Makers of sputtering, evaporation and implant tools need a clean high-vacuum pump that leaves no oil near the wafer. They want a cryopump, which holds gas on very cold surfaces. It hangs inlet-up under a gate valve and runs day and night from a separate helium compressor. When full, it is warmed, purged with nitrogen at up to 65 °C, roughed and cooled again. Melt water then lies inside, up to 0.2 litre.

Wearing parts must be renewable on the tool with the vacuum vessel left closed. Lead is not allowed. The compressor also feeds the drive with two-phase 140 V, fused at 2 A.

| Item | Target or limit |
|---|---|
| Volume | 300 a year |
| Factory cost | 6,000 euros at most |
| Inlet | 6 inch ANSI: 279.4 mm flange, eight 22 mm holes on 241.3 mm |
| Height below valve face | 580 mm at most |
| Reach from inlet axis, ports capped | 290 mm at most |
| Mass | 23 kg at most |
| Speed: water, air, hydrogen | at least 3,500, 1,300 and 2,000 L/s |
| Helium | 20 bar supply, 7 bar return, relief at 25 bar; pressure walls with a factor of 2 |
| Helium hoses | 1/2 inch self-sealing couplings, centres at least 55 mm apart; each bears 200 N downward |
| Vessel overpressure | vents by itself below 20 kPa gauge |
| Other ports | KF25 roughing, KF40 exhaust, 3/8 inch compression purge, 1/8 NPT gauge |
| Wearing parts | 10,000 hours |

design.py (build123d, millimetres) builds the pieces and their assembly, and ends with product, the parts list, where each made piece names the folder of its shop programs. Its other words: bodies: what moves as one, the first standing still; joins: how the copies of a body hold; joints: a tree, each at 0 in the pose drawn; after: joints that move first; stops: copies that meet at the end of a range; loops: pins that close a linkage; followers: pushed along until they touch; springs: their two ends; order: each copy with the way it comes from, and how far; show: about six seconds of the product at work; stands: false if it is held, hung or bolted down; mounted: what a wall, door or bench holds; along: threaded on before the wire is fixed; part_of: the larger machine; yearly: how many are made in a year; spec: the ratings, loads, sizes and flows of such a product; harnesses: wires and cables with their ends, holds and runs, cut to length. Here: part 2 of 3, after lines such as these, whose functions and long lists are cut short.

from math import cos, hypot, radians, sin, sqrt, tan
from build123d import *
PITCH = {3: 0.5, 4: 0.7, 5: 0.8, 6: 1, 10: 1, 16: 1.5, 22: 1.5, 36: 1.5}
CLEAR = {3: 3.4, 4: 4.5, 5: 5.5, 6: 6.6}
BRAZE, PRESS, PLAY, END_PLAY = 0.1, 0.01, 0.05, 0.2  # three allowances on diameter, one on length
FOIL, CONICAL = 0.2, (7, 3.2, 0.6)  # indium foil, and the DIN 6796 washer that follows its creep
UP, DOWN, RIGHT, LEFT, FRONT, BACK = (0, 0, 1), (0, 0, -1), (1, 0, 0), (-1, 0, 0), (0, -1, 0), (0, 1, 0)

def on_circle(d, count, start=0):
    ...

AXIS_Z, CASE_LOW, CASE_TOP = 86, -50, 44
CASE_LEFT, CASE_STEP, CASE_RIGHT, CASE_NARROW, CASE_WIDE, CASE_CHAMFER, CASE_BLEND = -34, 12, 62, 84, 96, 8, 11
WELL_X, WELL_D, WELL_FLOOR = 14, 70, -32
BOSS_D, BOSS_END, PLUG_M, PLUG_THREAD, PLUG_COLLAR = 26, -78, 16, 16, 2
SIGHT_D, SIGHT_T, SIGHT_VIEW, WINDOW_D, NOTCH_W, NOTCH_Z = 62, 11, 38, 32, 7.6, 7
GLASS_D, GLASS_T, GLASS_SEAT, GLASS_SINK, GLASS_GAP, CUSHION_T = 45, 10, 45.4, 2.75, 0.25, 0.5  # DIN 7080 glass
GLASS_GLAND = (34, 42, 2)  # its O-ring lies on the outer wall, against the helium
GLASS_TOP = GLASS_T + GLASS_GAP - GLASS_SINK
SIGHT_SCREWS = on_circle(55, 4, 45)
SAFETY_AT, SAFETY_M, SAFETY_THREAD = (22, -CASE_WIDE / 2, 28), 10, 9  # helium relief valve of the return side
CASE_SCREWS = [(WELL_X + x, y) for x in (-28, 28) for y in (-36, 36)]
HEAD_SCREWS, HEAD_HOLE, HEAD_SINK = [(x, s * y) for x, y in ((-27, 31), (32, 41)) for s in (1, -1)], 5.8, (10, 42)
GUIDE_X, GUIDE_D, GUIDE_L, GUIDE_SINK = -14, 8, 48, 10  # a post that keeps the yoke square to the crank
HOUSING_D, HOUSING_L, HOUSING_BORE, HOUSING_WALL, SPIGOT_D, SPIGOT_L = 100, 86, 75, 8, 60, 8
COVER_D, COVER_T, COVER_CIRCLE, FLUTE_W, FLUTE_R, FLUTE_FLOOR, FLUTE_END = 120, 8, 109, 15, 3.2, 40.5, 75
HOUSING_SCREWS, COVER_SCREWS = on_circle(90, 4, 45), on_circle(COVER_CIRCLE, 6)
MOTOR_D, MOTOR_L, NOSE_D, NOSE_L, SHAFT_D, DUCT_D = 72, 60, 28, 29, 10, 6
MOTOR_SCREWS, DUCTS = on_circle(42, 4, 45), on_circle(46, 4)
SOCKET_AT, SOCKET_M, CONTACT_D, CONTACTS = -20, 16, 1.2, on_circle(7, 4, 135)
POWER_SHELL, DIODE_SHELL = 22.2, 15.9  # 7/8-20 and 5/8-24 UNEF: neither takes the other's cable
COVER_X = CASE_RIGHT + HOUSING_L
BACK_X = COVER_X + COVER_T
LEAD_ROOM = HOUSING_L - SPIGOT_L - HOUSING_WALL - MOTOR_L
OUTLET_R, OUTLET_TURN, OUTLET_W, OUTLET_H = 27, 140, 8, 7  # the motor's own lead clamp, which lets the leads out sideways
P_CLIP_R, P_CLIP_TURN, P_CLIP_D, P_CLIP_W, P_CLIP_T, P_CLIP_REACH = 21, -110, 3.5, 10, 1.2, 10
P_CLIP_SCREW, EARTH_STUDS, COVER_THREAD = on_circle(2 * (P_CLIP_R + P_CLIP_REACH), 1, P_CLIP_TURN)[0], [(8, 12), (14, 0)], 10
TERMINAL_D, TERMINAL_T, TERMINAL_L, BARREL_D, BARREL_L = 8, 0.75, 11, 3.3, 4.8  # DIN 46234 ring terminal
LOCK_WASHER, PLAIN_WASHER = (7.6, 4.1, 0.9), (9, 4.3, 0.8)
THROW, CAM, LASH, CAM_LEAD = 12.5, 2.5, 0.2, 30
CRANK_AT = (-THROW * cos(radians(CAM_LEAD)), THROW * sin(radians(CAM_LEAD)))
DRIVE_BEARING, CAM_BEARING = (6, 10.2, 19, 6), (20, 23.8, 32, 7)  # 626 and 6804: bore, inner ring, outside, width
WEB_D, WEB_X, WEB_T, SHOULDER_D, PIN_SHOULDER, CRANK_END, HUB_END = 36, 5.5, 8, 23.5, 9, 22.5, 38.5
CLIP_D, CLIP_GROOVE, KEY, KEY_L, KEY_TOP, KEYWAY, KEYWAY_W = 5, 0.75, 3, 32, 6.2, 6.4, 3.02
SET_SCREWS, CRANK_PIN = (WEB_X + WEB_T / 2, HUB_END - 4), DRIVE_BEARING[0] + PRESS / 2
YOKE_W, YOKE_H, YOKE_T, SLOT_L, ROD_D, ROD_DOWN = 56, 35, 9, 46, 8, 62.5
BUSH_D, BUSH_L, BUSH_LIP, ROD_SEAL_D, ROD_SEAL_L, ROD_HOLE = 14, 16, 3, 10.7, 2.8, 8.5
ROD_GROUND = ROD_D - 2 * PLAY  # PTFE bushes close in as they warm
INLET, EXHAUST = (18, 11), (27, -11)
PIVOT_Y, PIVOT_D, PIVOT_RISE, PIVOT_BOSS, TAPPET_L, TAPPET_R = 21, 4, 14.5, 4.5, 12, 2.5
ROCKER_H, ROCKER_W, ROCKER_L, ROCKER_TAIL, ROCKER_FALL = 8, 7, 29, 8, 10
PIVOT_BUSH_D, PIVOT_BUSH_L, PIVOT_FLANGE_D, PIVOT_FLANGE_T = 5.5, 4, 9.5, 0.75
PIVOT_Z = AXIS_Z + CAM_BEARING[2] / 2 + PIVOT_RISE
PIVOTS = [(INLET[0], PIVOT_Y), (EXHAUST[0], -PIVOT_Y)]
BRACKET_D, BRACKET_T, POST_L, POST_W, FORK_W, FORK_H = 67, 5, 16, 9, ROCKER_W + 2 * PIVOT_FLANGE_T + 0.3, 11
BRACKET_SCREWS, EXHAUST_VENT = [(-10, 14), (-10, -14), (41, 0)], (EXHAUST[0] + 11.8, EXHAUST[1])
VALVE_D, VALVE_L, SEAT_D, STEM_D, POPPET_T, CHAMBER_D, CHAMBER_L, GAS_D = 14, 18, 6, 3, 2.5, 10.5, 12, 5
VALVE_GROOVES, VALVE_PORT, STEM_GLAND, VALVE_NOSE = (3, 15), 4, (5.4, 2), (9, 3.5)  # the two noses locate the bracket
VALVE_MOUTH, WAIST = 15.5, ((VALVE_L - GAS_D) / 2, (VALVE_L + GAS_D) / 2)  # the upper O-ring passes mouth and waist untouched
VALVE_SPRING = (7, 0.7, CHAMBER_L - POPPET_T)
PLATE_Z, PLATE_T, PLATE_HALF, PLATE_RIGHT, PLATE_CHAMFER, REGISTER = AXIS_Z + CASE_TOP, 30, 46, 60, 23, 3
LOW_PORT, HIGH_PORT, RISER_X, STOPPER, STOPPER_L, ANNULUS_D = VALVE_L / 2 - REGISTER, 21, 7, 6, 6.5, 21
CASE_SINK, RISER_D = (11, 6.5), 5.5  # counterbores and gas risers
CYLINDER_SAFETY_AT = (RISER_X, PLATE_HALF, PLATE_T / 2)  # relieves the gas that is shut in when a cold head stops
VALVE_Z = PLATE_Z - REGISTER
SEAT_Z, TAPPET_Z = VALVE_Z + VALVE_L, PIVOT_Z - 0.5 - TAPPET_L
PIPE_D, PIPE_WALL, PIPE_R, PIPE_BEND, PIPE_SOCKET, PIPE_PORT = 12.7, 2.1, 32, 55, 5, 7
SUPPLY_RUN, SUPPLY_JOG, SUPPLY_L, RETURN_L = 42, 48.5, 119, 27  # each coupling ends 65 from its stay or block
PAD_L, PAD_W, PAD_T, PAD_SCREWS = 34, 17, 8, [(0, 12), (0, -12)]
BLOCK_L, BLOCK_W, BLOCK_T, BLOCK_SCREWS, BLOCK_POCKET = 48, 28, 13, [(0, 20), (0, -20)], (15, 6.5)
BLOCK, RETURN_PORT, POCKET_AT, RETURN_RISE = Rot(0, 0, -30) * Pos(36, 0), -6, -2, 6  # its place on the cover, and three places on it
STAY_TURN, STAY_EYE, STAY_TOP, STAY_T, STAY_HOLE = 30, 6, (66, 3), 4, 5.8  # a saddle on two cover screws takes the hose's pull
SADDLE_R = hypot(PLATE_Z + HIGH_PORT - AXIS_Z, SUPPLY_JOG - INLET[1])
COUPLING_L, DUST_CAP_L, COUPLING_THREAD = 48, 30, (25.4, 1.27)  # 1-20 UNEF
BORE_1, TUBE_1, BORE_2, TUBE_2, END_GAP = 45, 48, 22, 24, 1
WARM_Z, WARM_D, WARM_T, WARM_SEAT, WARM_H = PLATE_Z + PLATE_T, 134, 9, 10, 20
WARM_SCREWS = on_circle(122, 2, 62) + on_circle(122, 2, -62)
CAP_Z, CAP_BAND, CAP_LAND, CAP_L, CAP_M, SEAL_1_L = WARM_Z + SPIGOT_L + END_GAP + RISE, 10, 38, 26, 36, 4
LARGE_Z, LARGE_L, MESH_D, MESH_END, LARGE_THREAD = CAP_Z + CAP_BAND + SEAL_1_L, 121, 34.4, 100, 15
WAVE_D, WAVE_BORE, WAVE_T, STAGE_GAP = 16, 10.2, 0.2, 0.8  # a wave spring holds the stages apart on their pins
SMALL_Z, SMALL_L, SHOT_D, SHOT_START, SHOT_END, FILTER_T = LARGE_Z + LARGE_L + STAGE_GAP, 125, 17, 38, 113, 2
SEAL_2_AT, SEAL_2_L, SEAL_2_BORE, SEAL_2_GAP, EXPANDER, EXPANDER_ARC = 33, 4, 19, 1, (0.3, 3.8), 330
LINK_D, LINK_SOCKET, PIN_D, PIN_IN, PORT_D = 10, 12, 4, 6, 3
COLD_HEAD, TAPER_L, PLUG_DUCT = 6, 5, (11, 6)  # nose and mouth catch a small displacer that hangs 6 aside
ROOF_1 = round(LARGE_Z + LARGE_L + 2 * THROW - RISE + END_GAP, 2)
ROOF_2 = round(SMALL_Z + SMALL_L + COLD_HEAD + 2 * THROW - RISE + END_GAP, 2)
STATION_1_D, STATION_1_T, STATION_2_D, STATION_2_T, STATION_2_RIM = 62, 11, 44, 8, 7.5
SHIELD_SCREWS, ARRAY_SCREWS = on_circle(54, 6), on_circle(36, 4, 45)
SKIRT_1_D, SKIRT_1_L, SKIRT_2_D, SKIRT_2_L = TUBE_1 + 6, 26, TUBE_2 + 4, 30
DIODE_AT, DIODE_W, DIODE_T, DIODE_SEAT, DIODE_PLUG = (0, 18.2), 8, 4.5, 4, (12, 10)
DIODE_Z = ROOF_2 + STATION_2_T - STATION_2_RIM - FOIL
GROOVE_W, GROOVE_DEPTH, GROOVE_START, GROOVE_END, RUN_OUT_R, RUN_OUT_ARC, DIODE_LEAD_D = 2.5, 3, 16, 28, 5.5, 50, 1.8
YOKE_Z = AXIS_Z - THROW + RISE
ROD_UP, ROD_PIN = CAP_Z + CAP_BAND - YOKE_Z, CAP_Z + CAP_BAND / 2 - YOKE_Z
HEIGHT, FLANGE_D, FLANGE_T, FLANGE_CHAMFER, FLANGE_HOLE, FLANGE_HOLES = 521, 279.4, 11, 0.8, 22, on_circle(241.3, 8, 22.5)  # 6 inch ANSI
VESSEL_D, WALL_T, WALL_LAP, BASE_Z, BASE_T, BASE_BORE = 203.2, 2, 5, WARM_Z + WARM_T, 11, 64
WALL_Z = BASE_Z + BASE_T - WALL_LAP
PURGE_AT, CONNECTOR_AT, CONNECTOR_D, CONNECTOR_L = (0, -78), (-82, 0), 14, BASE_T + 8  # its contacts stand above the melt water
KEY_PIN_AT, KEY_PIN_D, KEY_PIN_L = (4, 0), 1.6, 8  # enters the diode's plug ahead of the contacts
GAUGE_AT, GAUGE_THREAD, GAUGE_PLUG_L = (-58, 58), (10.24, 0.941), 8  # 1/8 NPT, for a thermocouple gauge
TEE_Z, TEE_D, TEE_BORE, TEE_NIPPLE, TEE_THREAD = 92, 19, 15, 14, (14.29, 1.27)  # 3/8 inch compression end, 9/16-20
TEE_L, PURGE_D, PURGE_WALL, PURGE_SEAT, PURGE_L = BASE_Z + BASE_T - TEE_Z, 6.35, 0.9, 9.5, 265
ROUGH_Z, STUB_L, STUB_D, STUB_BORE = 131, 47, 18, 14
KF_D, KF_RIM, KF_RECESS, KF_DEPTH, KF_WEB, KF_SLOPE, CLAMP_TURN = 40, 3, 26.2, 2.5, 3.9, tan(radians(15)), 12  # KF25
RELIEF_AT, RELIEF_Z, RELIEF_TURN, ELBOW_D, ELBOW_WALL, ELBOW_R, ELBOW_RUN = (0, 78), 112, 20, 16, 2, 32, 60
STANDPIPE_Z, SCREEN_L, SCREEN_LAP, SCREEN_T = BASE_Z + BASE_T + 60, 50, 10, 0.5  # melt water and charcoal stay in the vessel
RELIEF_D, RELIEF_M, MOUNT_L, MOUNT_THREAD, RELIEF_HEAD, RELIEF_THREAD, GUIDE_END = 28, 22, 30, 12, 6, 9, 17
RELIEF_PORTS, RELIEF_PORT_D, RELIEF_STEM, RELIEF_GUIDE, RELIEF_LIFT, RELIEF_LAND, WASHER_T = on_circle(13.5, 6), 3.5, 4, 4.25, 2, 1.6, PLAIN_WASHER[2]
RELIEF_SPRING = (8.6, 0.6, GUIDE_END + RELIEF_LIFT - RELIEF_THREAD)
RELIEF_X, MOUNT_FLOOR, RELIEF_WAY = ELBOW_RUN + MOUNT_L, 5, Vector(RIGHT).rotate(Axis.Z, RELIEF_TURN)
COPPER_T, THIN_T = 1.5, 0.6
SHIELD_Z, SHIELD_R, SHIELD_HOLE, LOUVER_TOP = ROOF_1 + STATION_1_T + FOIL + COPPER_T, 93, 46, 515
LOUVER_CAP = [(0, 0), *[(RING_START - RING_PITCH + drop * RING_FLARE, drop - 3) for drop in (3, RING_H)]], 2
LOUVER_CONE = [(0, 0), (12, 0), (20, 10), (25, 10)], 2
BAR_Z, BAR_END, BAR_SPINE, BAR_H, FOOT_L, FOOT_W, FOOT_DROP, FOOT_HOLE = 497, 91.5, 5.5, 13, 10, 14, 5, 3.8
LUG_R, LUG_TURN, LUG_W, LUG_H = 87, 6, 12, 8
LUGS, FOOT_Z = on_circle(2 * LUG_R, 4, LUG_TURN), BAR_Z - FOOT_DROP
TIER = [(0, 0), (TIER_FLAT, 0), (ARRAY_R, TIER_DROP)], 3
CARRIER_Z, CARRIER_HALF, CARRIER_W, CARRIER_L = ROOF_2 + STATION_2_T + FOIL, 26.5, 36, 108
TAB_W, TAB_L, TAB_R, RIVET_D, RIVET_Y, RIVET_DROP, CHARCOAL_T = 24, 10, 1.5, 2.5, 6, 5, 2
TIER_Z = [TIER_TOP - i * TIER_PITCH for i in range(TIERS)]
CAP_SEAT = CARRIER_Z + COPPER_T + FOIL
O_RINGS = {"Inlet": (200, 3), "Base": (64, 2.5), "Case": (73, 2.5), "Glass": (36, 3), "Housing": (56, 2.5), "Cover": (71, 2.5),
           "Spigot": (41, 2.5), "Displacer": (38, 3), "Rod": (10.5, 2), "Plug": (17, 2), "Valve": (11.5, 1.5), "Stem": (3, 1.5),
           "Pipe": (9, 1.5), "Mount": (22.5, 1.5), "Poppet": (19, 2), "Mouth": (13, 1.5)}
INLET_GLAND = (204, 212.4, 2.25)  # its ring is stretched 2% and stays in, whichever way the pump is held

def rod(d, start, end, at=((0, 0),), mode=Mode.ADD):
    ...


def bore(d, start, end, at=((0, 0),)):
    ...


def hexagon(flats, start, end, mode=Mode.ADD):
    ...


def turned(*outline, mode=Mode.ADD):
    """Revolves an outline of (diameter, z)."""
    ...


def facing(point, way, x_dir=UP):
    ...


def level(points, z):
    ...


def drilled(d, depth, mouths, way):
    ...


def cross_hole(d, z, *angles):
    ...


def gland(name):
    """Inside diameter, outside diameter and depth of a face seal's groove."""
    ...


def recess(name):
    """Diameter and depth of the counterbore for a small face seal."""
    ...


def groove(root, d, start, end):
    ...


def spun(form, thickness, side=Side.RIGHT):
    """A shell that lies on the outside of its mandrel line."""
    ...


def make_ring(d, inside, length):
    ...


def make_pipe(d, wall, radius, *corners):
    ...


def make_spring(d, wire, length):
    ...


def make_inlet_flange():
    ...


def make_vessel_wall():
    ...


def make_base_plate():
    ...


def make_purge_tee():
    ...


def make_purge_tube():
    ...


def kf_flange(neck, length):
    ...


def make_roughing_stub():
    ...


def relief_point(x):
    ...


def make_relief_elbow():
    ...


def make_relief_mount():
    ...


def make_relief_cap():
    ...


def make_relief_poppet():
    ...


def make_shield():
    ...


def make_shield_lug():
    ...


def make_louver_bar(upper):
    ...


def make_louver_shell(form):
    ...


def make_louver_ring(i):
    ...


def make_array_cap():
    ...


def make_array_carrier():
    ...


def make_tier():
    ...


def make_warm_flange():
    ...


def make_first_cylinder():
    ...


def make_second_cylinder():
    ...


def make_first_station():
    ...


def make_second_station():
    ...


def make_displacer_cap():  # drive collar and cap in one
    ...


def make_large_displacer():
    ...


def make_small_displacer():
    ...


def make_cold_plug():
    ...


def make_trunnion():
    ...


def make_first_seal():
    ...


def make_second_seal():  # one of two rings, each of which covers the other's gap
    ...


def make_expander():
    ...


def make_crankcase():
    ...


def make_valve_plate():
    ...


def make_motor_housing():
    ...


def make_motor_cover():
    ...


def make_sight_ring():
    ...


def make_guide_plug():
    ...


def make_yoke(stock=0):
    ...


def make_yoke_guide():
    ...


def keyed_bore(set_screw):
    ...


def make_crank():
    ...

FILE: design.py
def make_eccentric(stock=0):
    with BuildPart() as eccentric:
        rod(CAM_BEARING[0] + PRESS + stock, CRANK_END, HUB_END, [(0, -CAM)])
        rod(SHOULDER_D, EXHAUST[0] + CAM_BEARING[3] / 2, HUB_END, [(0, -CAM)])
        keyed_bore(SET_SCREWS[1])
    return eccentric.part


def rocker_outline(throat=2.2):
    back = ROCKER_H - PIVOT_RISE
    with BuildSketch(mode=Mode.PRIVATE) as side:
        Polygon((-ROCKER_TAIL, PIVOT_BOSS), (-ROCKER_TAIL, 0), (0, -PIVOT_RISE), (ROCKER_L, -PIVOT_RISE), (ROCKER_L, back), (PIVOT_BOSS, back),
                (PIVOT_BOSS, PIVOT_BOSS), align=None)
        fillet(side.vertices().sort_by_distance((PIVOT_BOSS, back))[1:], 2)
        fillet(side.vertices().sort_by_distance((PIVOT_BOSS, back))[0], throat)
    return side.sketch


def make_rocker():
    with BuildPart() as rocker:
        extrude(rocker_outline(), ROCKER_W / 2, both=True)
        Hole(PIVOT_BUSH_D / 2)
        drilled(3, ROCKER_H, [(PIVOT_Y - INLET[1], -PIVOT_RISE, 0)], BACK)  # the tappet screw sets the lash, over a gauge roller on the bench
    return rocker.part


def make_rocker_bracket():
    pivot = PIVOT_Z - VALVE_Z
    with BuildPart() as bracket:
        rod(BRACKET_D, -BRACKET_T, 0, [(WELL_X, 0)])
        with BuildSketch(Plane.XY.offset(-BRACKET_T)), Locations(*PIVOTS):
            Rectangle(POST_L, POST_W)
        extrude(amount=pivot + BRACKET_T - POST_W / 2)
        with Locations(*level(PIVOTS, pivot)):
            Box(FORK_W, POST_W, FORK_H, mode=Mode.SUBTRACT)
        drilled(PIVOT_D - 2 * PRESS, POST_L, [(x - POST_L / 2, y, pivot) for x, y in PIVOTS], RIGHT)
        for d, at in (ROD_HOLE, [(0, 0)]), (CLEAR[3], [INLET, EXHAUST]), (GAS_D + 1, [EXHAUST_VENT]), (CLEAR[4], BRACKET_SCREWS):
            bore(d, -BRACKET_T, 0, at)
        bore(VALVE_NOSE[0], -VALVE_NOSE[1] - 2 * PLAY, 0, [INLET, EXHAUST])
    return bracket.part


def make_valve_body():
    with BuildPart() as body:
        rod(VALVE_D - 2 * PLAY, 0, VALVE_L)
        rod(VALVE_MOUTH - 2 * PLAY, 0, WAIST[0])
        rod(VALVE_NOSE[0] - 2 * PLAY, -VALVE_NOSE[1], 0)
        for d, z in zip((VALVE_MOUTH, VALVE_D), VALVE_GROOVES):
            groove(d - 2.4, d, z - 1, z + 1)
        groove(VALVE_D - 4, VALVE_D, *WAIST)
        bore(STEM_D, -VALVE_NOSE[1], VALVE_L)
        bore(SEAT_D, WAIST[0], VALVE_L)
        drilled(*STEM_GLAND, [(0, 0, -VALVE_NOSE[1])], UP)
        cross_hole(VALVE_PORT, VALVE_L / 2, 0)
    return body.part


def make_valve_stem():
    with BuildPart() as stem:
        rod(STEM_D - PLAY, TAPPET_Z + TAPPET_L + LASH - SEAT_Z, 0)
        chamfer(stem.edges().sort_by(Axis.Z)[0], 0.3)
        rod(SEAT_D + 2, 0, POPPET_T)
        rod(5, 0, POPPET_T + 2)
    return stem.part


def make_bush():
    with BuildPart() as bush:
        rod(BUSH_D, 0, BUSH_L)
        chamfer(bush.edges().sort_by(Axis.Z)[-1], 0.5)
        bore(ROD_D, 0, BUSH_L)
    return bush.part


def make_rod_seal():
    return make_ring(ROD_SEAL_D, ROD_GROUND, ROD_SEAL_L - END_PLAY)


def pad_outline():
    with BuildSketch(mode=Mode.PRIVATE) as plan:
        RectangleRounded(PAD_W, PAD_L, 6)
    return plan.sketch


def make_supply_flange():
    with BuildPart() as flange:
        extrude(pad_outline(), PAD_T)
        bore(PIPE_PORT, 0, PAD_T)
        bore(PIPE_D + BRAZE, PAD_T - PIPE_SOCKET, PAD_T)
        drilled(*recess("Pipe"), [(0, 0, 0)], UP)
        bore(CLEAR[4], 0, PAD_T, PAD_SCREWS)
    return flange.part


def make_return_block():
    with BuildPart() as block:
        with BuildSketch():
            SlotOverall(BLOCK_L, BLOCK_W, rotation=90)
        extrude(amount=BLOCK_T)
        for size in recess("Plug"), BLOCK_POCKET:
            drilled(*size, [(POCKET_AT, 0, 0)], UP)
        bore(PIPE_PORT + 3, 3, BLOCK_T, [(RETURN_RISE, 0)])  # breaks into the pocket
        bore(PIPE_D + BRAZE, BLOCK_T - PIPE_SOCKET, BLOCK_T, [(RETURN_RISE, 0)])
        bore(CLEAR[4], 0, BLOCK_T, BLOCK_SCREWS)
    return block.part


def make_supply_pipe():
    jog = SUPPLY_JOG / tan(radians(PIPE_BEND))
    return make_pipe(PIPE_D, PIPE_WALL, PIPE_R, (0, 0, 0), (SUPPLY_RUN, 0, 0), (SUPPLY_RUN + jog, -SUPPLY_JOG, 0), (SUPPLY_L, -SUPPLY_JOG, 0))


def make_pipe_stay():
    (x, y), eyes = STAY_TOP, on_circle(COVER_CIRCLE, 6, -STAY_TURN)[:2]
    with BuildPart() as stay:
        with BuildSketch():
            Polygon(eyes[0], (x, -y), (x, y), eyes[1], align=None)
            offset(amount=STAY_EYE)
        extrude(amount=STAY_T)
        bore(STAY_HOLE, 0, STAY_T, eyes)
        bore(PIPE_D + BRAZE, 0, STAY_T, [(SADDLE_R, 0)])
    return stay.part


def make_return_pipe():
    return make_ring(PIPE_D, PIPE_D - 2 * PIPE_WALL, RETURN_L)


# Bought parts

def make_screw(m, length, vent=0):
    with BuildPart() as screw:
        rod({3: 5.5, 4: 7, 5: 8.5, 6: 10}[m], 0, m)
        chamfer(screw.edges().sort_by(Axis.Z)[-1], m / 10)
        rod(m, -length, 0)
        hexagon({3: 2.5, 4: 3, 5: 4, 6: 5}[m], m / 2, m, Mode.SUBTRACT)
        if vent:
            bore(vent, -length, m)
    return screw.part


def make_set_screw(m, length):
    with BuildPart() as screw:
        rod(m, -length, 0)
        chamfer(screw.edges().sort_by(Axis.Z)[0], m / 8)
        hexagon(m / 2, -m / 2, 0, Mode.SUBTRACT)
    return screw.part


def make_tappet_screw():
    with BuildPart() as screw:
        with Locations((0, 0, TAPPET_L - TAPPET_R)):
            Sphere(TAPPET_R)
        rod(3, TAPPET_L - TAPPET_R, TAPPET_L + 1, mode=Mode.INTERSECT)
        rod(3, 0, TAPPET_L - TAPPET_R)
        hexagon(1.5, 0, 1.5, Mode.SUBTRACT)
    return screw.part


def make_pivot_bush():
    with BuildPart() as bush:
        rod(PIVOT_FLANGE_D, 0, PIVOT_FLANGE_T)
        rod(PIVOT_BUSH_D, PIVOT_FLANGE_T - PIVOT_BUSH_L, 0)
        Hole((PIVOT_D + PLAY) / 2)
    return bush.part


def make_wave_spring():
    def rim(d):
        wave = (STAGE_GAP - WAVE_T) / 2
        return Edge.make_spline([(x, y, wave * (1 + cos(radians(30 * i)))) for i, (x, y) in enumerate(on_circle(d, 36))], periodic=True)

    with BuildPart() as spring:
        extrude(Face.make_surface_from_curves(rim(WAVE_BORE), rim(WAVE_D)), WAVE_T, dir=UP)
    return spring.part


def make_relief_screen():  # its mesh is drawn as a closed skin
    with BuildPart() as screen:
        rod(ELBOW_D + 2 * SCREEN_T, 0, SCREEN_L)
        bore(ELBOW_D - 2 * PLAY, 0, SCREEN_L - SCREEN_T)
    return screen.part


def make_diode():
    with BuildPart() as diode:
        Box(DIODE_W, DIODE_W, DIODE_T, align=(Align.CENTER, Align.CENTER, Align.MIN))
        bore(3, 0, DIODE_T)
    return diode.part


def make_diode_plug():
    with BuildPart() as plug:
        rod(DIODE_PLUG[0], 0, DIODE_PLUG[1])
        bore(CONTACT_D, 0, 7, CONTACTS)
        bore(KEY_PIN_D + 2 * PLAY, 0, DIODE_PLUG[1], [KEY_PIN_AT])
    return plug.part


def make_lock_nut():
    with BuildPart() as nut:
        hexagon(5.5, 0, 2.4)
        Hole(1.5)
    return nut.part


def make_clip(groove_d, d, thickness):
    with BuildPart() as clip:
        add(make_ring(d, groove_d, thickness))
        Box(d, 0.8 * groove_d, d, align=(Align.MIN, Align.CENTER, Align.CENTER), mode=Mode.SUBTRACT)
    return clip.part


def make_spring_pin(length):
    with BuildPart() as pin:
        add(make_ring(PIN_D, PIN_D - 1, length))
        Box(PIN_D, 0.4, length, align=(Align.MIN, Align.CENTER, Align.MIN), mode=Mode.SUBTRACT)
    return pin.part


def make_ring_terminal():
    with BuildPart() as terminal:
        with BuildSketch():
            Circle(TERMINAL_D / 2)
            Rectangle(TERMINAL_L - BARREL_L + 0.6, 2.8, align=(Align.MIN, Align.CENTER))
        extrude(amount=TERMINAL_T)
        bore(4.3, 0, TERMINAL_T)
        with BuildSketch(Plane.YZ.offset(TERMINAL_L)), Locations((0, BARREL_D / 2)):
            Circle(BARREL_D / 2)
            Circle(0.8, mode=Mode.SUBTRACT)
        extrude(amount=-BARREL_L)
    return terminal.part


def make_p_clip():  # its two legs, screwed shut, are drawn as one
    middle = P_CLIP_D / 2 + P_CLIP_T
    with BuildPart() as clip:
        with BuildSketch(Plane.XZ):
            Rectangle(P_CLIP_REACH + P_CLIP_W / 2, 2 * P_CLIP_T, align=Align.MIN)
            with Locations((0, middle)):
                Circle(middle)
                Circle(P_CLIP_D / 2, mode=Mode.SUBTRACT)
        extrude(amount=P_CLIP_W / 2, both=True)
        fillet(clip.edges().filter_by(Axis.Z).group_by(Axis.X)[-1], 4)
        bore(CLEAR[4], 0, 2 * P_CLIP_T, [(P_CLIP_REACH, 0)])
    return clip.part


def make_rivet():
    grip = COPPER_T + THIN_T
    with BuildPart() as rivet:
        turned((0, 1.5), (2.6, 1.1), (4.4, 0), (RIVET_D, 0), (RIVET_D, -grip), (4.4, -grip), (2.6, -grip - 1.1), (0, -grip - 1.5))
    return rivet.part


def make_o_ring(inside, cord):
    with BuildPart() as ring:
        Torus((inside + cord) / 2, cord / 2)
    return ring.part


def make_foil(d, inside, holes=()):
    with BuildPart() as foil:
        add(make_ring(d, inside, FOIL))
        if holes:
            bore(CLEAR[3], 0, FOIL, holes)
    return foil.part


def make_charcoal():  # granules on epoxy, drawn as an even layer
    with BuildPart() as layer:
        spun(([(35, 0), *TIER[0][1:]], TIER[1]), CHARCOAL_T, Side.LEFT)
    return layer.part


def make_motor():
    with BuildPart() as motor:
        rod(MOTOR_D, 0, MOTOR_L)
        rod(NOSE_D - PLAY, -NOSE_L, 0)
        bore(SHAFT_D + 2 + PLAY, -NOSE_L, MOTOR_L - 5)
        bore(4, 0, 11, MOTOR_SCREWS)
        with Locations(Rot(0, 0, OUTLET_TURN) * Pos(OUTLET_R, 0, MOTOR_L + OUTLET_H / 2)):
            Box(OUTLET_W, OUTLET_W, OUTLET_H)
    return motor.part


def key_solid(mode):
    with BuildSketch(facing((KEY_TOP - KEY, 0, (WEB_X + HUB_END) / 2), RIGHT)) as plan:
        SlotOverall(KEY_L, KEY)
    extrude(plan.sketch, KEY, mode=mode)


def make_motor_shaft():
    with BuildPart() as shaft:
        rod(SHAFT_D - PRESS, WEB_X, HUB_END)
        rod(SHAFT_D + 2, HUB_END, CASE_RIGHT + HOUSING_WALL + MOTOR_L - 5)
        key_solid(Mode.SUBTRACT)
    return shaft.part


def make_key():
    with BuildPart() as key:
        key_solid(Mode.ADD)
    return key.part


def make_connector(neck, length, shell, tail):
    """Keyed four-pin hermetic receptacle, threaded for its plug's ring."""
    with BuildPart() as connector:
        rod(neck, -length, 0)
        hexagon(24, 0, 4)
        rod(shell, 4, 18)
        bore(shell - 3.5, 8, 18)
        with Locations((shell / 2 - 2, 0, 13)):
            Box(1.5, 1.5, 10)  # key
        rod(CONTACT_D, -length - tail, 15, CONTACTS)
    return connector.part


def make_diode_connector():
    with BuildPart() as connector:
        add(make_connector(CONNECTOR_D, CONNECTOR_L, DIODE_SHELL, 6))
        rod(KEY_PIN_D, -CONNECTOR_L - KEY_PIN_L, 0, [KEY_PIN_AT])
    return connector.part


def make_safety_valve():
    with BuildPart() as valve:
        rod(SAFETY_M, 2 - SAFETY_THREAD, 0)
        hexagon(16, 0, 6)
        rod(13, 6, 11)
        bore(6, 8, 11)
    return valve.part


def make_coupling():
    with BuildPart() as coupling:
        rod(17, 0, 6)
        hexagon(24, 6, 14)
        rod(22, 14, 20)
        rod(COUPLING_THREAD[0], 20, COUPLING_L)
        bore(PIPE_D + BRAZE, 0, PIPE_SOCKET)
        bore(10, 0, COUPLING_L)
    return coupling.part


def make_dust_cap():
    with BuildPart() as cap:
        rod(30, 3 - DUST_CAP_L, 3)
        chamfer(cap.edges().filter_by(GeomType.CIRCLE), 1)
        groove(28.5, 30, -12, -9)
        bore(COUPLING_THREAD[0], -DUST_CAP_L, 0)
    return cap.part


def make_purge_cap():
    with BuildPart() as cap:
        hexagon(17.5, -6, 9)
        rod(14, -8, -6)
        bore(TEE_THREAD[0], 0, 9)
    return cap.part


def make_kf_blank():
    with BuildPart() as blank:
        kf_flange(28, 5.1)
    return blank.part


def make_kf_ring():
    with BuildPart() as ring:
        Cylinder(13, 8)
        Cylinder(14, KF_WEB)
        Hole(12)
    return ring.part


def make_kf_seal():  # a 5 cord, as squeezed to the web
    with BuildPart() as seal:
        with BuildSketch(Plane.XZ), Locations((16.8, 0)):
            RectangleRounded(5.6, KF_WEB, 0.4 * KF_WEB)
        revolve(axis=Axis.Z)
    return seal.part


def make_kf_clamp(half):
    inner, outer = 4.97 + 4 * KF_SLOPE, 4.97 - KF_SLOPE
    with BuildPart() as clamp:
        Cylinder(27.5, 16)
        rod(12, -8, 8, [(-31.5, 0)])  # hinge knuckle
        with Locations((30.5, 0)):
            Box(22, 18, 16)  # lugs
            Box(30, 2, 16, mode=Mode.SUBTRACT)
        turned((32, -inner), (KF_D + 2, -outer), (KF_D + 2, outer), (32, inner), mode=Mode.SUBTRACT)
        Hole(16)
        drilled(5.4, 18, [(35.5, -9, 0)], BACK)
        split(bisect_by=Plane.XZ, keep=half)
    return clamp.part


def make_clamp_bolt():
    with BuildPart() as bolt:
        rod(5, -9, 25)
        rod(10, -13, -9)
    return bolt.part


def make_wing_nut():
    with BuildPart() as nut:
        rod(11, 9, 25)
        with BuildSketch(Plane.XZ), Locations((0, 24)):
            RectangleRounded(28, 14, 5)
        extrude(amount=2, both=True)
        bore(5, 9, 25)
    return nut.part


# The M3 screws go into furnace-soft copper: 0.5 N m, which just flattens their washers.
SCREWS = {"Case": (6, 35), "Head": (5, 90), "Base": (5, 14), "Housing": (5, 16), "Cover": (5, 16), "Sight": (4, 16), "Motor": (4, 25),
          "Bracket": (4, 12), "Supply": (4, 16), "Return": (4, 20), "Shield": (3, 8, 0.8), "Array": (3, 10), "Louver": (3, 10), "Diode": (3, 10),
          "Stay": (5, 20), "Earth": (4, 8), "Lead clip": (4, 12)}

if __name__ == "__main__":
    screw = {name: make_screw(*size) for name, size in SCREWS.items()}
    o_ring = {name: make_o_ring(*size) for name, size in O_RINGS.items()}
    flip = Rot(180, 0, 0)

    def at(z, point=(0, 0)):
        return Pos(*point, z)

    def shaft(x, point=(0, 0)):
        return facing((x, 0, AXIS_Z), RIGHT) * Pos(*point)

    def relief(x):
        return facing(relief_point(x), RELIEF_WAY)

    def pin(z, length, way):
        return facing((0, 0, z), way) * at(-length / 2)

    sight = facing((CASE_LEFT, 0, AXIS_Z), LEFT)
    supply = facing((PLATE_RIGHT, INLET[1], PLATE_Z + HIGH_PORT), RIGHT)
    pipe = Pos(PLATE_RIGHT + PAD_T - PIPE_SOCKET, INLET[1], PLATE_Z + HIGH_PORT)
    studs = [shaft(COVER_X - SPIGOT_L, p) * Rot(0, 180, 0) for p in EARTH_STUDS]
    p_clip = shaft(COVER_X - SPIGOT_L) * Rot(0, 0, P_CLIP_TURN) * Pos(P_CLIP_R, 0) * flip
    block = shaft(BACK_X) * BLOCK
    riser = block * Pos(RETURN_RISE, 0, BLOCK_T - PIPE_SOCKET)
    couplings = [pipe * facing((SUPPLY_L - PIPE_SOCKET, -SUPPLY_JOG, 0), RIGHT), riser * at(RETURN_L - PIPE_SOCKET)]
    kf = facing((0, PURGE_AT[1] - STUB_L - KF_WEB / 2, ROUGH_Z), FRONT, DOWN) * Rot(0, 0, CLAMP_TURN)
    kf_bolt = kf * facing((35.5, 0, 0), BACK, RIGHT)
    cams = [shaft(INLET[0] - CAM_BEARING[3] / 2, (0, CAM)), shaft(EXHAUST[0] - CAM_BEARING[3] / 2, (0, -CAM))]
    crank_pin = shaft(-DRIVE_BEARING[3] / 2, CRANK_AT)
    valves = [INLET, EXHAUST]
    seats = {"Shield": [at(SHIELD_Z, p) for p in SHIELD_SCREWS], "Array": [at(CAP_SEAT + THIN_T, p) for p in ARRAY_SCREWS],
             "Louver": [at(FOOT_Z + COPPER_T, p) for p in LUGS], "Diode": [at(ROOF_2 + DIODE_SEAT, DIODE_AT)]}
    tier, charcoal, rivet, lug, rocker = make_tier(), make_charcoal(), make_rivet(), make_shield_lug(), make_rocker()

    assembly = Compound(children=[
        at(HEIGHT - FLANGE_T) * make_inlet_flange(),  # Inlet flange-1
        at(WALL_Z) * make_vessel_wall(),  # Vessel wall-1
        at(BASE_Z) * make_base_plate(),  # Base plate-1
        at(HEIGHT - INLET_GLAND[2] + 1.5) * make_o_ring(INLET_GLAND[0], O_RINGS["Inlet"][1]),  # Inlet O-ring-1
        at(BASE_Z, CONNECTOR_AT) * flip * make_diode_connector(),  # Diode connector-1
        at(BASE_Z + CONNECTOR_L, CONNECTOR_AT) * make_diode_plug(),  # Diode plug-1
        at(BASE_Z, GAUGE_AT) * flip * make_set_screw(GAUGE_THREAD[0], GAUGE_PLUG_L),  # Gauge plug-1
        at(TEE_Z, PURGE_AT) * make_purge_tee(),  # Purge tee-1
        at(TEE_Z + PURGE_SEAT, PURGE_AT) * make_purge_tube(),  # Purge tube-1
        at(TEE_Z, PURGE_AT) * make_purge_cap(),  # Purge cap-1
        facing((0, PURGE_AT[1] - STUB_L, ROUGH_Z), BACK) * make_roughing_stub(),  # Roughing stub-1
        kf * make_kf_ring(),  # Centring ring-1
        kf * make_kf_seal(),  # Centring ring seal-1
        kf * at(KF_WEB / 2) * make_kf_blank(),  # Blank flange-1
        kf * make_kf_clamp(Keep.TOP),  # Clamp-1
        kf * make_kf_clamp(Keep.BOTTOM),  # Clamp jaw-1
        kf_bolt * make_clamp_bolt(),  # Clamp bolt-1
        kf_bolt * make_wing_nut(),  # Clamp wing nut-1
        at(RELIEF_Z, RELIEF_AT) * Rot(0, 0, RELIEF_TURN) * make_relief_elbow(),  # Relief elbow-1
        at(STANDPIPE_Z - SCREEN_LAP, RELIEF_AT) * make_relief_screen(),  # Relief screen-1
        relief(-MOUNT_L) * make_relief_mount(),  # Relief mount-1
        relief(-recess("Mount")[1] / 2) * o_ring["Mount"],  # Mount O-ring-1
        relief(0) * make_relief_cap(),  # Relief cap-1
        relief(RELIEF_HEAD) * make_relief_poppet(),  # Relief poppet-1
        relief(RELIEF_HEAD + RELIEF_LAND / 2) * o_ring["Poppet"],  # Poppet O-ring-1
        relief(-GUIDE_END - RELIEF_LIFT) * make_spring(*RELIEF_SPRING),  # Relief spring-1
        relief(-GUIDE_END - RELIEF_LIFT - WASHER_T) * make_ring(*PLAIN_WASHER),  # Relief washer-1
        relief(-GUIDE_END - RELIEF_LIFT - WASHER_T - 0.6) * make_clip(3.2, 7, 0.6),  # Relief clip-1

        at(SHIELD_Z - COPPER_T - FOIL) * make_foil(STATION_1_D - 1, SHIELD_HOLE, SHIELD_SCREWS),  # Shield foil-1
        at(SHIELD_Z) * make_shield(),  # Shield-1
        *[seat * make_ring(*CONICAL) for joint in seats.values() for seat in joint],  # Conical washer
        *[seat * at(CONICAL[2]) * screw["Shield"] for seat in seats["Shield"]],  # Shield screw
        *[Rot(0, 0, LUG_TURN + 90 * i) * Pos(LUG_R, 0, FOOT_Z - FOIL - LUG_H) * lug for i in range(4)],  # Shield lug
        *[at(FOOT_Z - FOIL, p) * make_foil(8, CLEAR[3]) for p in LUGS],  # Louver foil
        *[seat * at(CONICAL[2]) * screw["Louver"] for seat in seats["Louver"]],  # Louver screw
        at(BAR_Z) * make_louver_bar(False),  # Lower bar-1
        at(BAR_Z) * Rot(0, 0, 90) * make_louver_bar(True),  # Upper bar-1
        at(LOUVER_TOP - 3) * flip * make_louver_shell(LOUVER_CAP),  # Louver cap-1
        at(BAR_Z - LOUVER_CONE[0][-1][1]) * make_louver_shell(LOUVER_CONE),  # Louver cone-1
        at(LOUVER_TOP) * flip * make_louver_ring(0),  # Louver ring A-1
        at(LOUVER_TOP) * flip * make_louver_ring(1),  # Louver ring B-1
        at(LOUVER_TOP) * flip * make_louver_ring(2),  # Louver ring C-1
        at(LOUVER_TOP) * flip * make_louver_ring(3),  # Louver ring D-1
        at(LOUVER_TOP) * flip * make_louver_ring(4),  # Louver ring E-1
        *[at(z - FOIL) * make_foil(STATION_2_D, 0, ARRAY_SCREWS) for z in (CARRIER_Z, CAP_SEAT)],  # Array foil
        at(CARRIER_Z) * make_array_carrier(),  # Array carrier-1
        at(CAP_SEAT) * flip * make_array_cap(),  # Array cap-1
        *[seat * at(CONICAL[2]) * screw["Array"] for seat in seats["Array"]],  # Array screw
        *[at(z) * flip * tier for z in TIER_Z],  # Tier
        *[at(z) * flip * charcoal for z in TIER_Z],  # Charcoal
        *[facing((s * (CARRIER_HALF + THIN_T), s * RIVET_Y, z - RIVET_DROP), (s, 0, 0)) * rivet for z in TIER_Z for s in (1, -1)],  # Rivet
        at(DIODE_Z, DIODE_AT) * make_foil(8, CLEAR[3]),  # Diode foil-1
        at(DIODE_Z - DIODE_T, DIODE_AT) * make_diode(),  # Diode-1
        seats["Diode"][0] * at(CONICAL[2]) * screw["Diode"],  # Diode screw-1

        at(WARM_Z) * make_warm_flange(),  # Warm flange-1
        at(WARM_Z + WARM_SEAT) * make_first_cylinder(),  # First cylinder-1
        at(ROOF_1) * make_first_station(),  # First station-1
        at(ROOF_1 + TAPER_L) * make_second_cylinder(),  # Second cylinder-1
        at(ROOF_2) * make_second_station(),  # Second station-1
        at(BASE_Z + gland("Base")[2] / 2) * o_ring["Base"],  # Base O-ring-1
        *[at(WARM_Z, p) * flip * screw["Base"] for p in WARM_SCREWS],  # Base screw
        *[at(AXIS_Z + CASE_LOW + HEAD_SINK[1], p) * flip * screw["Head"] for p in HEAD_SCREWS],  # Head screw
        at(CAP_Z) * make_displacer_cap(),  # Displacer cap-1
        at(CAP_Z + CAP_BAND + SEAL_1_L / 2) * o_ring["Displacer"],  # Displacer O-ring-1
        at(CAP_Z + CAP_BAND) * make_first_seal(),  # First seal-1
        at(LARGE_Z) * make_large_displacer(),  # Large displacer-1
        at(CAP_Z + CAP_L) * make_ring(MESH_D, 0, LARGE_Z + MESH_END - CAP_Z - CAP_L),  # Mesh regenerator-1
        at(SMALL_Z - STAGE_GAP / 2) * make_trunnion(),  # Trunnion-1
        at(SMALL_Z - STAGE_GAP) * make_wave_spring(),  # Stage spring-1
        *[pin(z, 40, RIGHT) * make_spring_pin(40) for z in (YOKE_Z + ROD_PIN, LARGE_Z + LARGE_L - PIN_IN)],  # Long pin
        pin(SMALL_Z + PIN_IN, 20, BACK) * make_spring_pin(20),  # Short pin-1
        at(SMALL_Z) * make_small_displacer(),  # Small displacer-1

        at(SMALL_Z + SEAL_2_AT) * Rot(0, 0, 255) * make_expander(),  # Seal expander-1
        *[at(SMALL_Z + SEAL_2_AT - i * (SEAL_2_L / 2 - PLAY)) * Rot(0, 0, 120 * i) * make_second_seal() for i in range(2)],  # Second seal
        at(SMALL_Z + SHOT_START + FILTER_T) * make_ring(SHOT_D, 0, SHOT_END - SHOT_START - 2 * FILTER_T),  # Shot regenerator-1
        *[at(SMALL_Z + z) * make_ring(SHOT_D - PLAY, 0, FILTER_T) for z in (SHOT_START, SHOT_END - FILTER_T)],  # Filter disc
        at(SMALL_Z + SMALL_L) * make_cold_plug(),  # Cold plug-1

        at(AXIS_Z) * make_crankcase(),  # Crankcase-1
        *[at(z) * make_bush() for z in (AXIS_Z + WELL_FLOOR - BUSH_LIP - BUSH_L - END_PLAY, VALVE_Z)],  # Bush
        at(AXIS_Z + BOSS_END) * make_guide_plug(),  # Guide plug-1
        at(AXIS_Z + BOSS_END + recess("Plug")[1] / 2) * o_ring["Plug"],  # Plug O-ring-1
        *[p * make_safety_valve() for p in (at(AXIS_Z) * facing(SAFETY_AT, FRONT), at(PLATE_Z) * facing(CYLINDER_SAFETY_AT, BACK))],  # Helium relief valve
        sight * at((GLASS_GAP - GLASS_GLAND[2]) / 2 - GLASS_SINK) * o_ring["Glass"],  # Glass O-ring-1
        sight * at(GLASS_TOP - GLASS_T) * make_ring(GLASS_D, 0, GLASS_T),  # Sight glass-1
        sight * at(GLASS_TOP) * make_ring(GLASS_D, SIGHT_VIEW, CUSHION_T),  # Glass cushion-1
        sight * make_sight_ring(),  # Sight ring-1
        *[sight * at(NOTCH_Z, p) * screw["Sight"] for p in SIGHT_SCREWS],  # Sight screw
        at(YOKE_Z) * make_yoke(),  # Yoke-1
        Pos(GUIDE_X, 0, AXIS_Z + WELL_FLOOR - GUIDE_SINK) * make_yoke_guide(),  # Yoke guide-1
        shaft(0) * make_crank(),  # Crank-1
        shaft(0) * make_eccentric(),  # Eccentric-1
        shaft(0) * make_key(),  # Key-1
        Pos(SET_SCREWS[0], 0, AXIS_Z + KEY_TOP + 10) * make_set_screw(4, 10),  # Long set screw-1
        Pos(SET_SCREWS[1], 0, AXIS_Z + KEY_TOP + 5) * make_set_screw(4, 5),  # Short set screw-1
        crank_pin * make_ring(DRIVE_BEARING[1], DRIVE_BEARING[0], DRIVE_BEARING[3]),  # Drive bearing inner-1
        crank_pin * make_ring(DRIVE_BEARING[2], DRIVE_BEARING[1] + 0.1, DRIVE_BEARING[3]),  # Drive bearing outer-1
        crank_pin * at(-0.7) * make_clip(CLIP_D, 11, 0.7),  # Crank clip-1
        *[p * make_ring(CAM_BEARING[1], CAM_BEARING[0], CAM_BEARING[3]) for p in cams],  # Valve bearing inner
        *[p * make_ring(CAM_BEARING[2], CAM_BEARING[1] + 0.1, CAM_BEARING[3]) for p in cams],  # Valve bearing outer

        shaft(CASE_RIGHT) * make_motor_housing(),  # Motor housing-1
        shaft(CASE_RIGHT - SPIGOT_L / 2) * o_ring["Housing"],  # Housing O-ring-1
        *[shaft(CASE_RIGHT + HOUSING_WALL, p) * screw["Housing"] for p in HOUSING_SCREWS],  # Housing screw
        shaft(CASE_RIGHT + HOUSING_WALL) * make_motor(),  # Motor-1
        shaft(0) * make_motor_shaft(),  # Motor shaft-1
        *[shaft(CASE_RIGHT - SPIGOT_L, p) * flip * screw["Motor"] for p in MOTOR_SCREWS],  # Motor screw
        shaft(COVER_X) * make_motor_cover(),  # Motor cover-1
        shaft(COVER_X - SPIGOT_L / 2) * o_ring["Cover"],  # Cover O-ring-1
        *[shaft(BACK_X, p) * screw["Cover"] for p in COVER_SCREWS[2:]],  # Cover screw
        shaft(BACK_X, (SOCKET_AT, 0)) * make_connector(SOCKET_M, 13, POWER_SHELL, 3),  # Power receptacle-1
        shaft(BACK_X - recess("Plug")[1] / 2, (SOCKET_AT, 0)) * o_ring["Plug"],  # Plug O-ring-2
        *[stud * make_ring_terminal() for stud in studs],  # Earth terminal
        *[stud * at(TERMINAL_T) * make_ring(*LOCK_WASHER) for stud in studs],  # Earth washer
        *[stud * at(TERMINAL_T + LOCK_WASHER[2]) * screw["Earth"] for stud in studs],  # Earth screw
        p_clip * make_p_clip(),  # Lead clip-1
        p_clip * Pos(P_CLIP_REACH, 0, 2 * P_CLIP_T) * make_ring(*PLAIN_WASHER),  # Lead clip washer-1
        p_clip * Pos(P_CLIP_REACH, 0, 2 * P_CLIP_T + PLAIN_WASHER[2]) * screw["Lead clip"],  # Lead clip screw-1

        at(PLATE_Z) * make_valve_plate(),  # Valve plate-1
        at(PLATE_Z - gland("Case")[2] / 2, (WELL_X, 0)) * o_ring["Case"],  # Case O-ring-1
        at(WARM_Z + SPIGOT_L / 2) * o_ring["Spigot"],  # Spigot O-ring-1
        *[at(WARM_Z - CASE_SINK[1], p) * screw["Case"] for p in CASE_SCREWS],  # Case screw
        at(VALVE_Z + BUSH_L) * make_rod_seal(),  # Rod seal-1
        at(VALVE_Z + BUSH_L + ROD_SEAL_L / 2) * o_ring["Rod"],  # Rod O-ring-1
        *[at(VALVE_Z, p) * make_valve_body() for p in valves],  # Valve body
        *[at(VALVE_Z + VALVE_GROOVES[1], p) * o_ring["Valve"] for p in valves],  # Valve O-ring
        at(VALVE_Z + VALVE_GROOVES[0], INLET) * o_ring["Mouth"],  # Mouth O-ring-1
        at(VALVE_Z - VALVE_NOSE[1] + STEM_GLAND[1] / 2, INLET) * o_ring["Stem"],  # Stem O-ring-1
        *[at(SEAT_Z, p) * make_valve_stem() for p in valves],  # Valve stem
        *[at(SEAT_Z + POPPET_T, p) * make_spring(*VALVE_SPRING) for p in valves],  # Valve spring
        at(VALVE_Z) * make_rocker_bracket(),  # Rocker bracket-1
        *[at(VALVE_Z - BRACKET_T, p) * flip * screw["Bracket"] for p in BRACKET_SCREWS],  # Bracket screw
        *[facing((x, y, PIVOT_Z), (-y, 0, 0), (0, -y, 0)) * rocker for x, y in PIVOTS],  # Rocker
        *[facing((x + s * ROCKER_W / 2, y, PIVOT_Z), (s, 0, 0)) * make_pivot_bush() for x, y in PIVOTS for s in (1, -1)],  # Pivot bush
        *[at(0, p) * pin(PIVOT_Z, POST_L, RIGHT) * make_ring(PIVOT_D, 0, POST_L) for p in PIVOTS],  # Rocker pin
        *[at(TAPPET_Z, p) * make_tappet_screw() for p in valves],  # Tappet screw
        *[at(PIVOT_Z - PIVOT_RISE + ROCKER_H, p) * make_lock_nut() for p in valves],  # Tappet nut

        supply * make_supply_flange(),  # Supply flange-1
        pipe * make_supply_pipe(),  # Supply pipe-1
        block * make_return_block(),  # Return block-1
        riser * make_return_pipe(),  # Return pipe-1
        supply * at(recess("Pipe")[1] / 2) * o_ring["Pipe"],  # Pipe O-ring-1
        block * Pos(POCKET_AT, 0, recess("Plug")[1] / 2) * o_ring["Plug"],  # Plug O-ring-3
        *[supply * at(PAD_T, p) * screw["Supply"] for p in PAD_SCREWS],  # Supply screw
        *[block * at(BLOCK_T, p) * screw["Return"] for p in BLOCK_SCREWS],  # Return screw
        facing((PLATE_RIGHT, EXHAUST[1], PLATE_Z + HIGH_PORT), LEFT) * make_ring(STOPPER + PRESS, 0, STOPPER_L),  # Gallery plug-1
        shaft(BACK_X) * Rot(0, 0, STAY_TURN) * make_pipe_stay(),  # Pipe stay-1
        *[shaft(BACK_X + STAY_T, p) * screw["Stay"] for p in COVER_SCREWS[:2]],  # Stay screw
        *[p * make_coupling() for p in couplings],  # Helium coupling
        *[p * at(COUPLING_L) * make_dust_cap() for p in couplings],  # Dust cap
    ])


def made(material, finish, *names, **more):
    return {name: {"folder": name.lower().replace(" ", "_"), "material": material, "finish": finish, **more} for name in names}


def bought(name, material, finish, **more):
    return {"bought": name, "material": material, "finish": finish, **more}


def thread(male, d, pitch, start, end, at=((0, 0),)):
    return [{"male": male, "d": d, "pitch": pitch, "from": [*p, start], "to": [*p, end]} for p in at]


def copies(name, count):
    return [f"{name}-{i + 1}" for i in range(count)]


def put(what, way=None, travel=30, **more):
    return {"put": [what] if isinstance(what, str) else what, **({"from": way, "travel": travel} if way else {}), **more}


def group(name, *steps):
    return {"group": name, "steps": steps}


def hinge(name, on, point, **more):
    return {"name": name, "type": "hinge", "on": on, "moves": name, "at": point, "axis": RIGHT, **more}


def slide(name, point, axis, travel, start=0, **more):
    return {"name": name, "type": "slide", "on": "frame", "moves": name, "at": point, "axis": axis, "range": [start, start + travel], **more}


def behind_cover(point, depth=0):
    """A point of the cover's plan, at a depth in the wiring room."""
    x, y, *_ = point
    return COVER_X - SPIGOT_L - depth, -y, AXIS_Z + x


def round_motor(r, turn, depth, ahead=0):
    """Place and heading of the motor's leads on their way round the shaft's axis."""
    way = Vector(BACK).rotate(Axis.X, turn)
    return Vector(behind_cover(on_circle(2 * r, 1, turn)[0], depth)) + way * ahead, way


def earth_ring(i):
    x, y = EARTH_STUDS[i - 1]
    return {"on": "Motor cover-1", "drawn": f"Earth terminal-{i}", "by": "ring M4", "at": behind_cover((x - TERMINAL_L, y), BARREL_D / 2), "out": DOWN}


def on_finger(d, turn, z):
    """The middle of the diode's lead where it lies on a round of the cold finger."""
    return (*on_circle(d + DIODE_LEAD_D, 1, turn)[0], z)


def taped(copy, place, fall):
    """Polyimide tape, wrapped right round."""
    return {"by": "tape", "on": copy, "at": on_finger(*place), "along": Vector(BACK).rotate(Axis.X, -fall).rotate(Axis.Z, place[1])}


def spiral(start, end):
    """Places about 45 degrees apart between two of (size, turn, height)."""
    count = round(abs(end[1] - start[1]) / 45)
    return [[a + (b - a) * i / count for a, b in zip(start, end)] for i in range(1, count)]


def wound(start, length, end):
    return {"via": [start, length, *[on_finger(*place) for place in spiral(TAPES[start][1], TAPES[end][1])], end], "cover": "twisted"}


POWER_PINS = {pin: behind_cover((SOCKET_AT + x, y)) for pin, (x, y) in zip("ABCD", CONTACTS)}
OUTLET, P_CLIP = (OUTLET_R, OUTLET_TURN, LEAD_ROOM - OUTLET_H / 2), (P_CLIP_R, P_CLIP_TURN, P_CLIP_D / 2 + P_CLIP_T)
(OUTLET_AT, OUTLET_WAY), (P_CLIP_AT, P_CLIP_WAY) = round_motor(*OUTLET, OUTLET_W / 2), round_motor(*P_CLIP)
# Where the diode's lead is taped, from the cold end: on what, (diameter, turn, height), and how steeply it falls
TAPES = {"t1": ("Second station-1", (SKIRT_2_D, 190, ROOF_2 - 9), 18), "t2": ("Second station-1", (SKIRT_2_D, 360, ROOF_2 - 23), 22),
         "t3": ("Second cylinder-1", (TUBE_2, 600, ROOF_2 - 58), 36), "t4": ("Second cylinder-1", (TUBE_2, 800, SHIELD_Z + 14), 70),
         "t5": ("First station-1", (SKIRT_1_D, 100, ROOF_1 - 16), 55), "t6": ("First cylinder-1", (TUBE_1, 280, ROOF_1 - 66), 28),
         "t7": ("First cylinder-1", (TUBE_1, 460, BASE_Z + 60), 20)}
WASHERS = copies("Conical washer", 15)
SCREW_KINDS = {"Shield": ", vented", "Motor": ", with thread lock", "Bracket": ", with thread lock", "Lead clip": ", with thread lock"}
SEAL_FILLER = "20 percent aromatic polyester"  # does not score the soft stainless bores
LOUVER_RINGS = [f"Louver ring {letter}" for letter in "ABCDE"]
VALVES = [(1, "inlet", INLET, 1), (2, "exhaust", EXHAUST, -1)]  # copy, name, place, side
MOTOR = "synchronous motor 72 rpm, two-phase 140 V 80 W, 2.4 N m, open frame, ball bearings, keyed shaft 10, four sleeved PTFE leads AWG20"
KF_CLAMP, KF_RING, STAINLESS = "hinged ring clamp for KF25, with plastic wing nut", "centering ring KF25, stainless with FKM O-ring", "stainless steel 304"
RETURN_AT = (BLOCK * Pos(RETURN_RISE, 0)).position
CLAMP_WAY = Vector(cos(radians(CLAMP_TURN)), 0, sin(radians(CLAMP_TURN)))

product = {
    "name": "Cryopump with two-stage helium cold head",
    "yearly": 300,
    "stands": False, "mounted": ["Inlet flange-1"], "part_of": "vacuum process chamber",
    "pieces": {
        **made("stainless steel 304L", "stainless", "Inlet flange", "Vessel wall", "Purge tube", "Roughing stub",
               "Relief elbow", "Warm flange", "First cylinder", "Second cylinder", "Trunnion", "Supply flange", "Supply pipe",
               "Pipe stay", "Return block", "Return pipe"),
        **made("stainless steel 304L", "stainless", "Relief mount", threads=thread(False, RELIEF_M, 1.5, MOUNT_L, MOUNT_L - MOUNT_THREAD)),
        **made("stainless steel 304L", "stainless", "Base plate", threads=thread(False, *GAUGE_THREAD, 0, BASE_T, [GAUGE_AT])),
        **made("aluminium 6061-T6", "nickel", "Relief cap", threads=thread(True, RELIEF_M, 1.5, -3, -RELIEF_THREAD)),
        **made("stainless steel 304L", "stainless", "Purge tee", threads=thread(True, *TEE_THREAD, 0, TEE_NIPPLE - 3)),
        **made(STAINLESS, "stainless", "Relief poppet"),
        **made("stainless spring steel 301", "stainless", "Relief spring", "Valve spring"),
        **made("copper OFHC", "nickel", "Shield", inside="black chrome"),
        **made("copper OFHC", "nickel", "Shield lug", "Lower bar", "Upper bar", "Louver cap", "Louver cone", *LOUVER_RINGS,
               "Array cap", "Array carrier", "Tier"),
        **made("copper OFHC", "copper", "First station", "Second station"),
        **made("phenolic laminate", "#b4692d plastic", "Large displacer", threads=thread(False, CAP_M, 1.5, 0, LARGE_THREAD)),
        **made("phenolic laminate", "#b4692d plastic", "Small displacer", "Cold plug"),
        **made("aluminium 6061-T6", "aluminium", "Displacer cap", threads=thread(True, CAP_M, 1.5, CAP_BAND + SEAL_1_L + 3, CAP_L)),
        **made("PTFE", "black plastic", "Bush", filler="25 percent carbon"),
        **made("PTFE", "white plastic", "First seal", "Rod seal", filler=SEAL_FILLER),
        **made("PTFE", "white plastic", "Second seal", filler=SEAL_FILLER, flexible=True),
        **made("stainless spring steel 301", "stainless", "Seal expander", flexible=True),
        **made("aluminium 6061-T6", "#858c70 paint", "Crankcase", threads=thread(False, PLUG_M, 1.5, BOSS_END, BOSS_END + PLUG_THREAD)),
        **made("aluminium 6061-T6", "#858c70 paint", "Guide plug", threads=thread(True, PLUG_M, 1.5, 3, PLUG_THREAD - 3)),
        **made("aluminium 6061-T6", "#858c70 paint", "Valve plate", "Motor housing", "Motor cover"),  # joints and insides stay bare
        **made("aluminium 6061-T6", "aluminium", "Sight ring", "Rocker bracket"),
        **made("alloy steel 42CrMo4", "ground steel", "Yoke", "Crank", "Eccentric", "Rocker"),  # nitrided, and ground only where they fit or run
        **made("stainless steel 17-4PH", "stainless", "Valve stem"),
        **made("PEEK", "#b9a98c plastic", "Valve body"),
        **made("PEEK", "black plastic", "Yoke guide", filler="10 percent each of carbon, graphite and PTFE"),
        **{f"{name} screw": bought(f"ISO4762 M{m}x{length}" + SCREW_KINDS.get(name, ""), STAINLESS, "stainless") for name, (m, length, *_) in SCREWS.items()},
        **{f"{name} O-ring": bought(f"ORING {d}x{cord}", "rubber FKM", "black rubber") for name, (d, cord) in O_RINGS.items()},
        **{f"{name} foil": bought("indium foil preform, 0.2 thick", "indium", "silver") for name in ("Shield", "Louver", "Array", "Diode")},
        **{f"Drive bearing {ring}": {"bought": "BEARING 626"} for ring in ("inner", "outer")},
        **{f"Valve bearing {ring}": {"bought": "BEARING 6804"} for ring in ("inner", "outer")},
        "Long set screw": {"bought": "ISO4026 M4x10, with thread lock"}, "Short set screw": {"bought": "ISO4026 M4x5, with thread lock"},
        "Tappet screw": bought("oval point set screw M3 x 12, 45H", "hardened steel", "blackened steel", threads=thread(True, 3, PITCH[3], 0, TAPPET_L - 0.5)),
        "Pivot bush": bought("flanged plain bush 4 x 5.5 x 4, flange 9.5, plastic", "filled pa6 with solid lubricant", "dark grey plastic", grams=0.12),
        "Rocker pin": bought("hardened dowel pin 4 m6 x 16, steel, ISO 8734", "hardened steel, 60 HRC", "ground steel"),
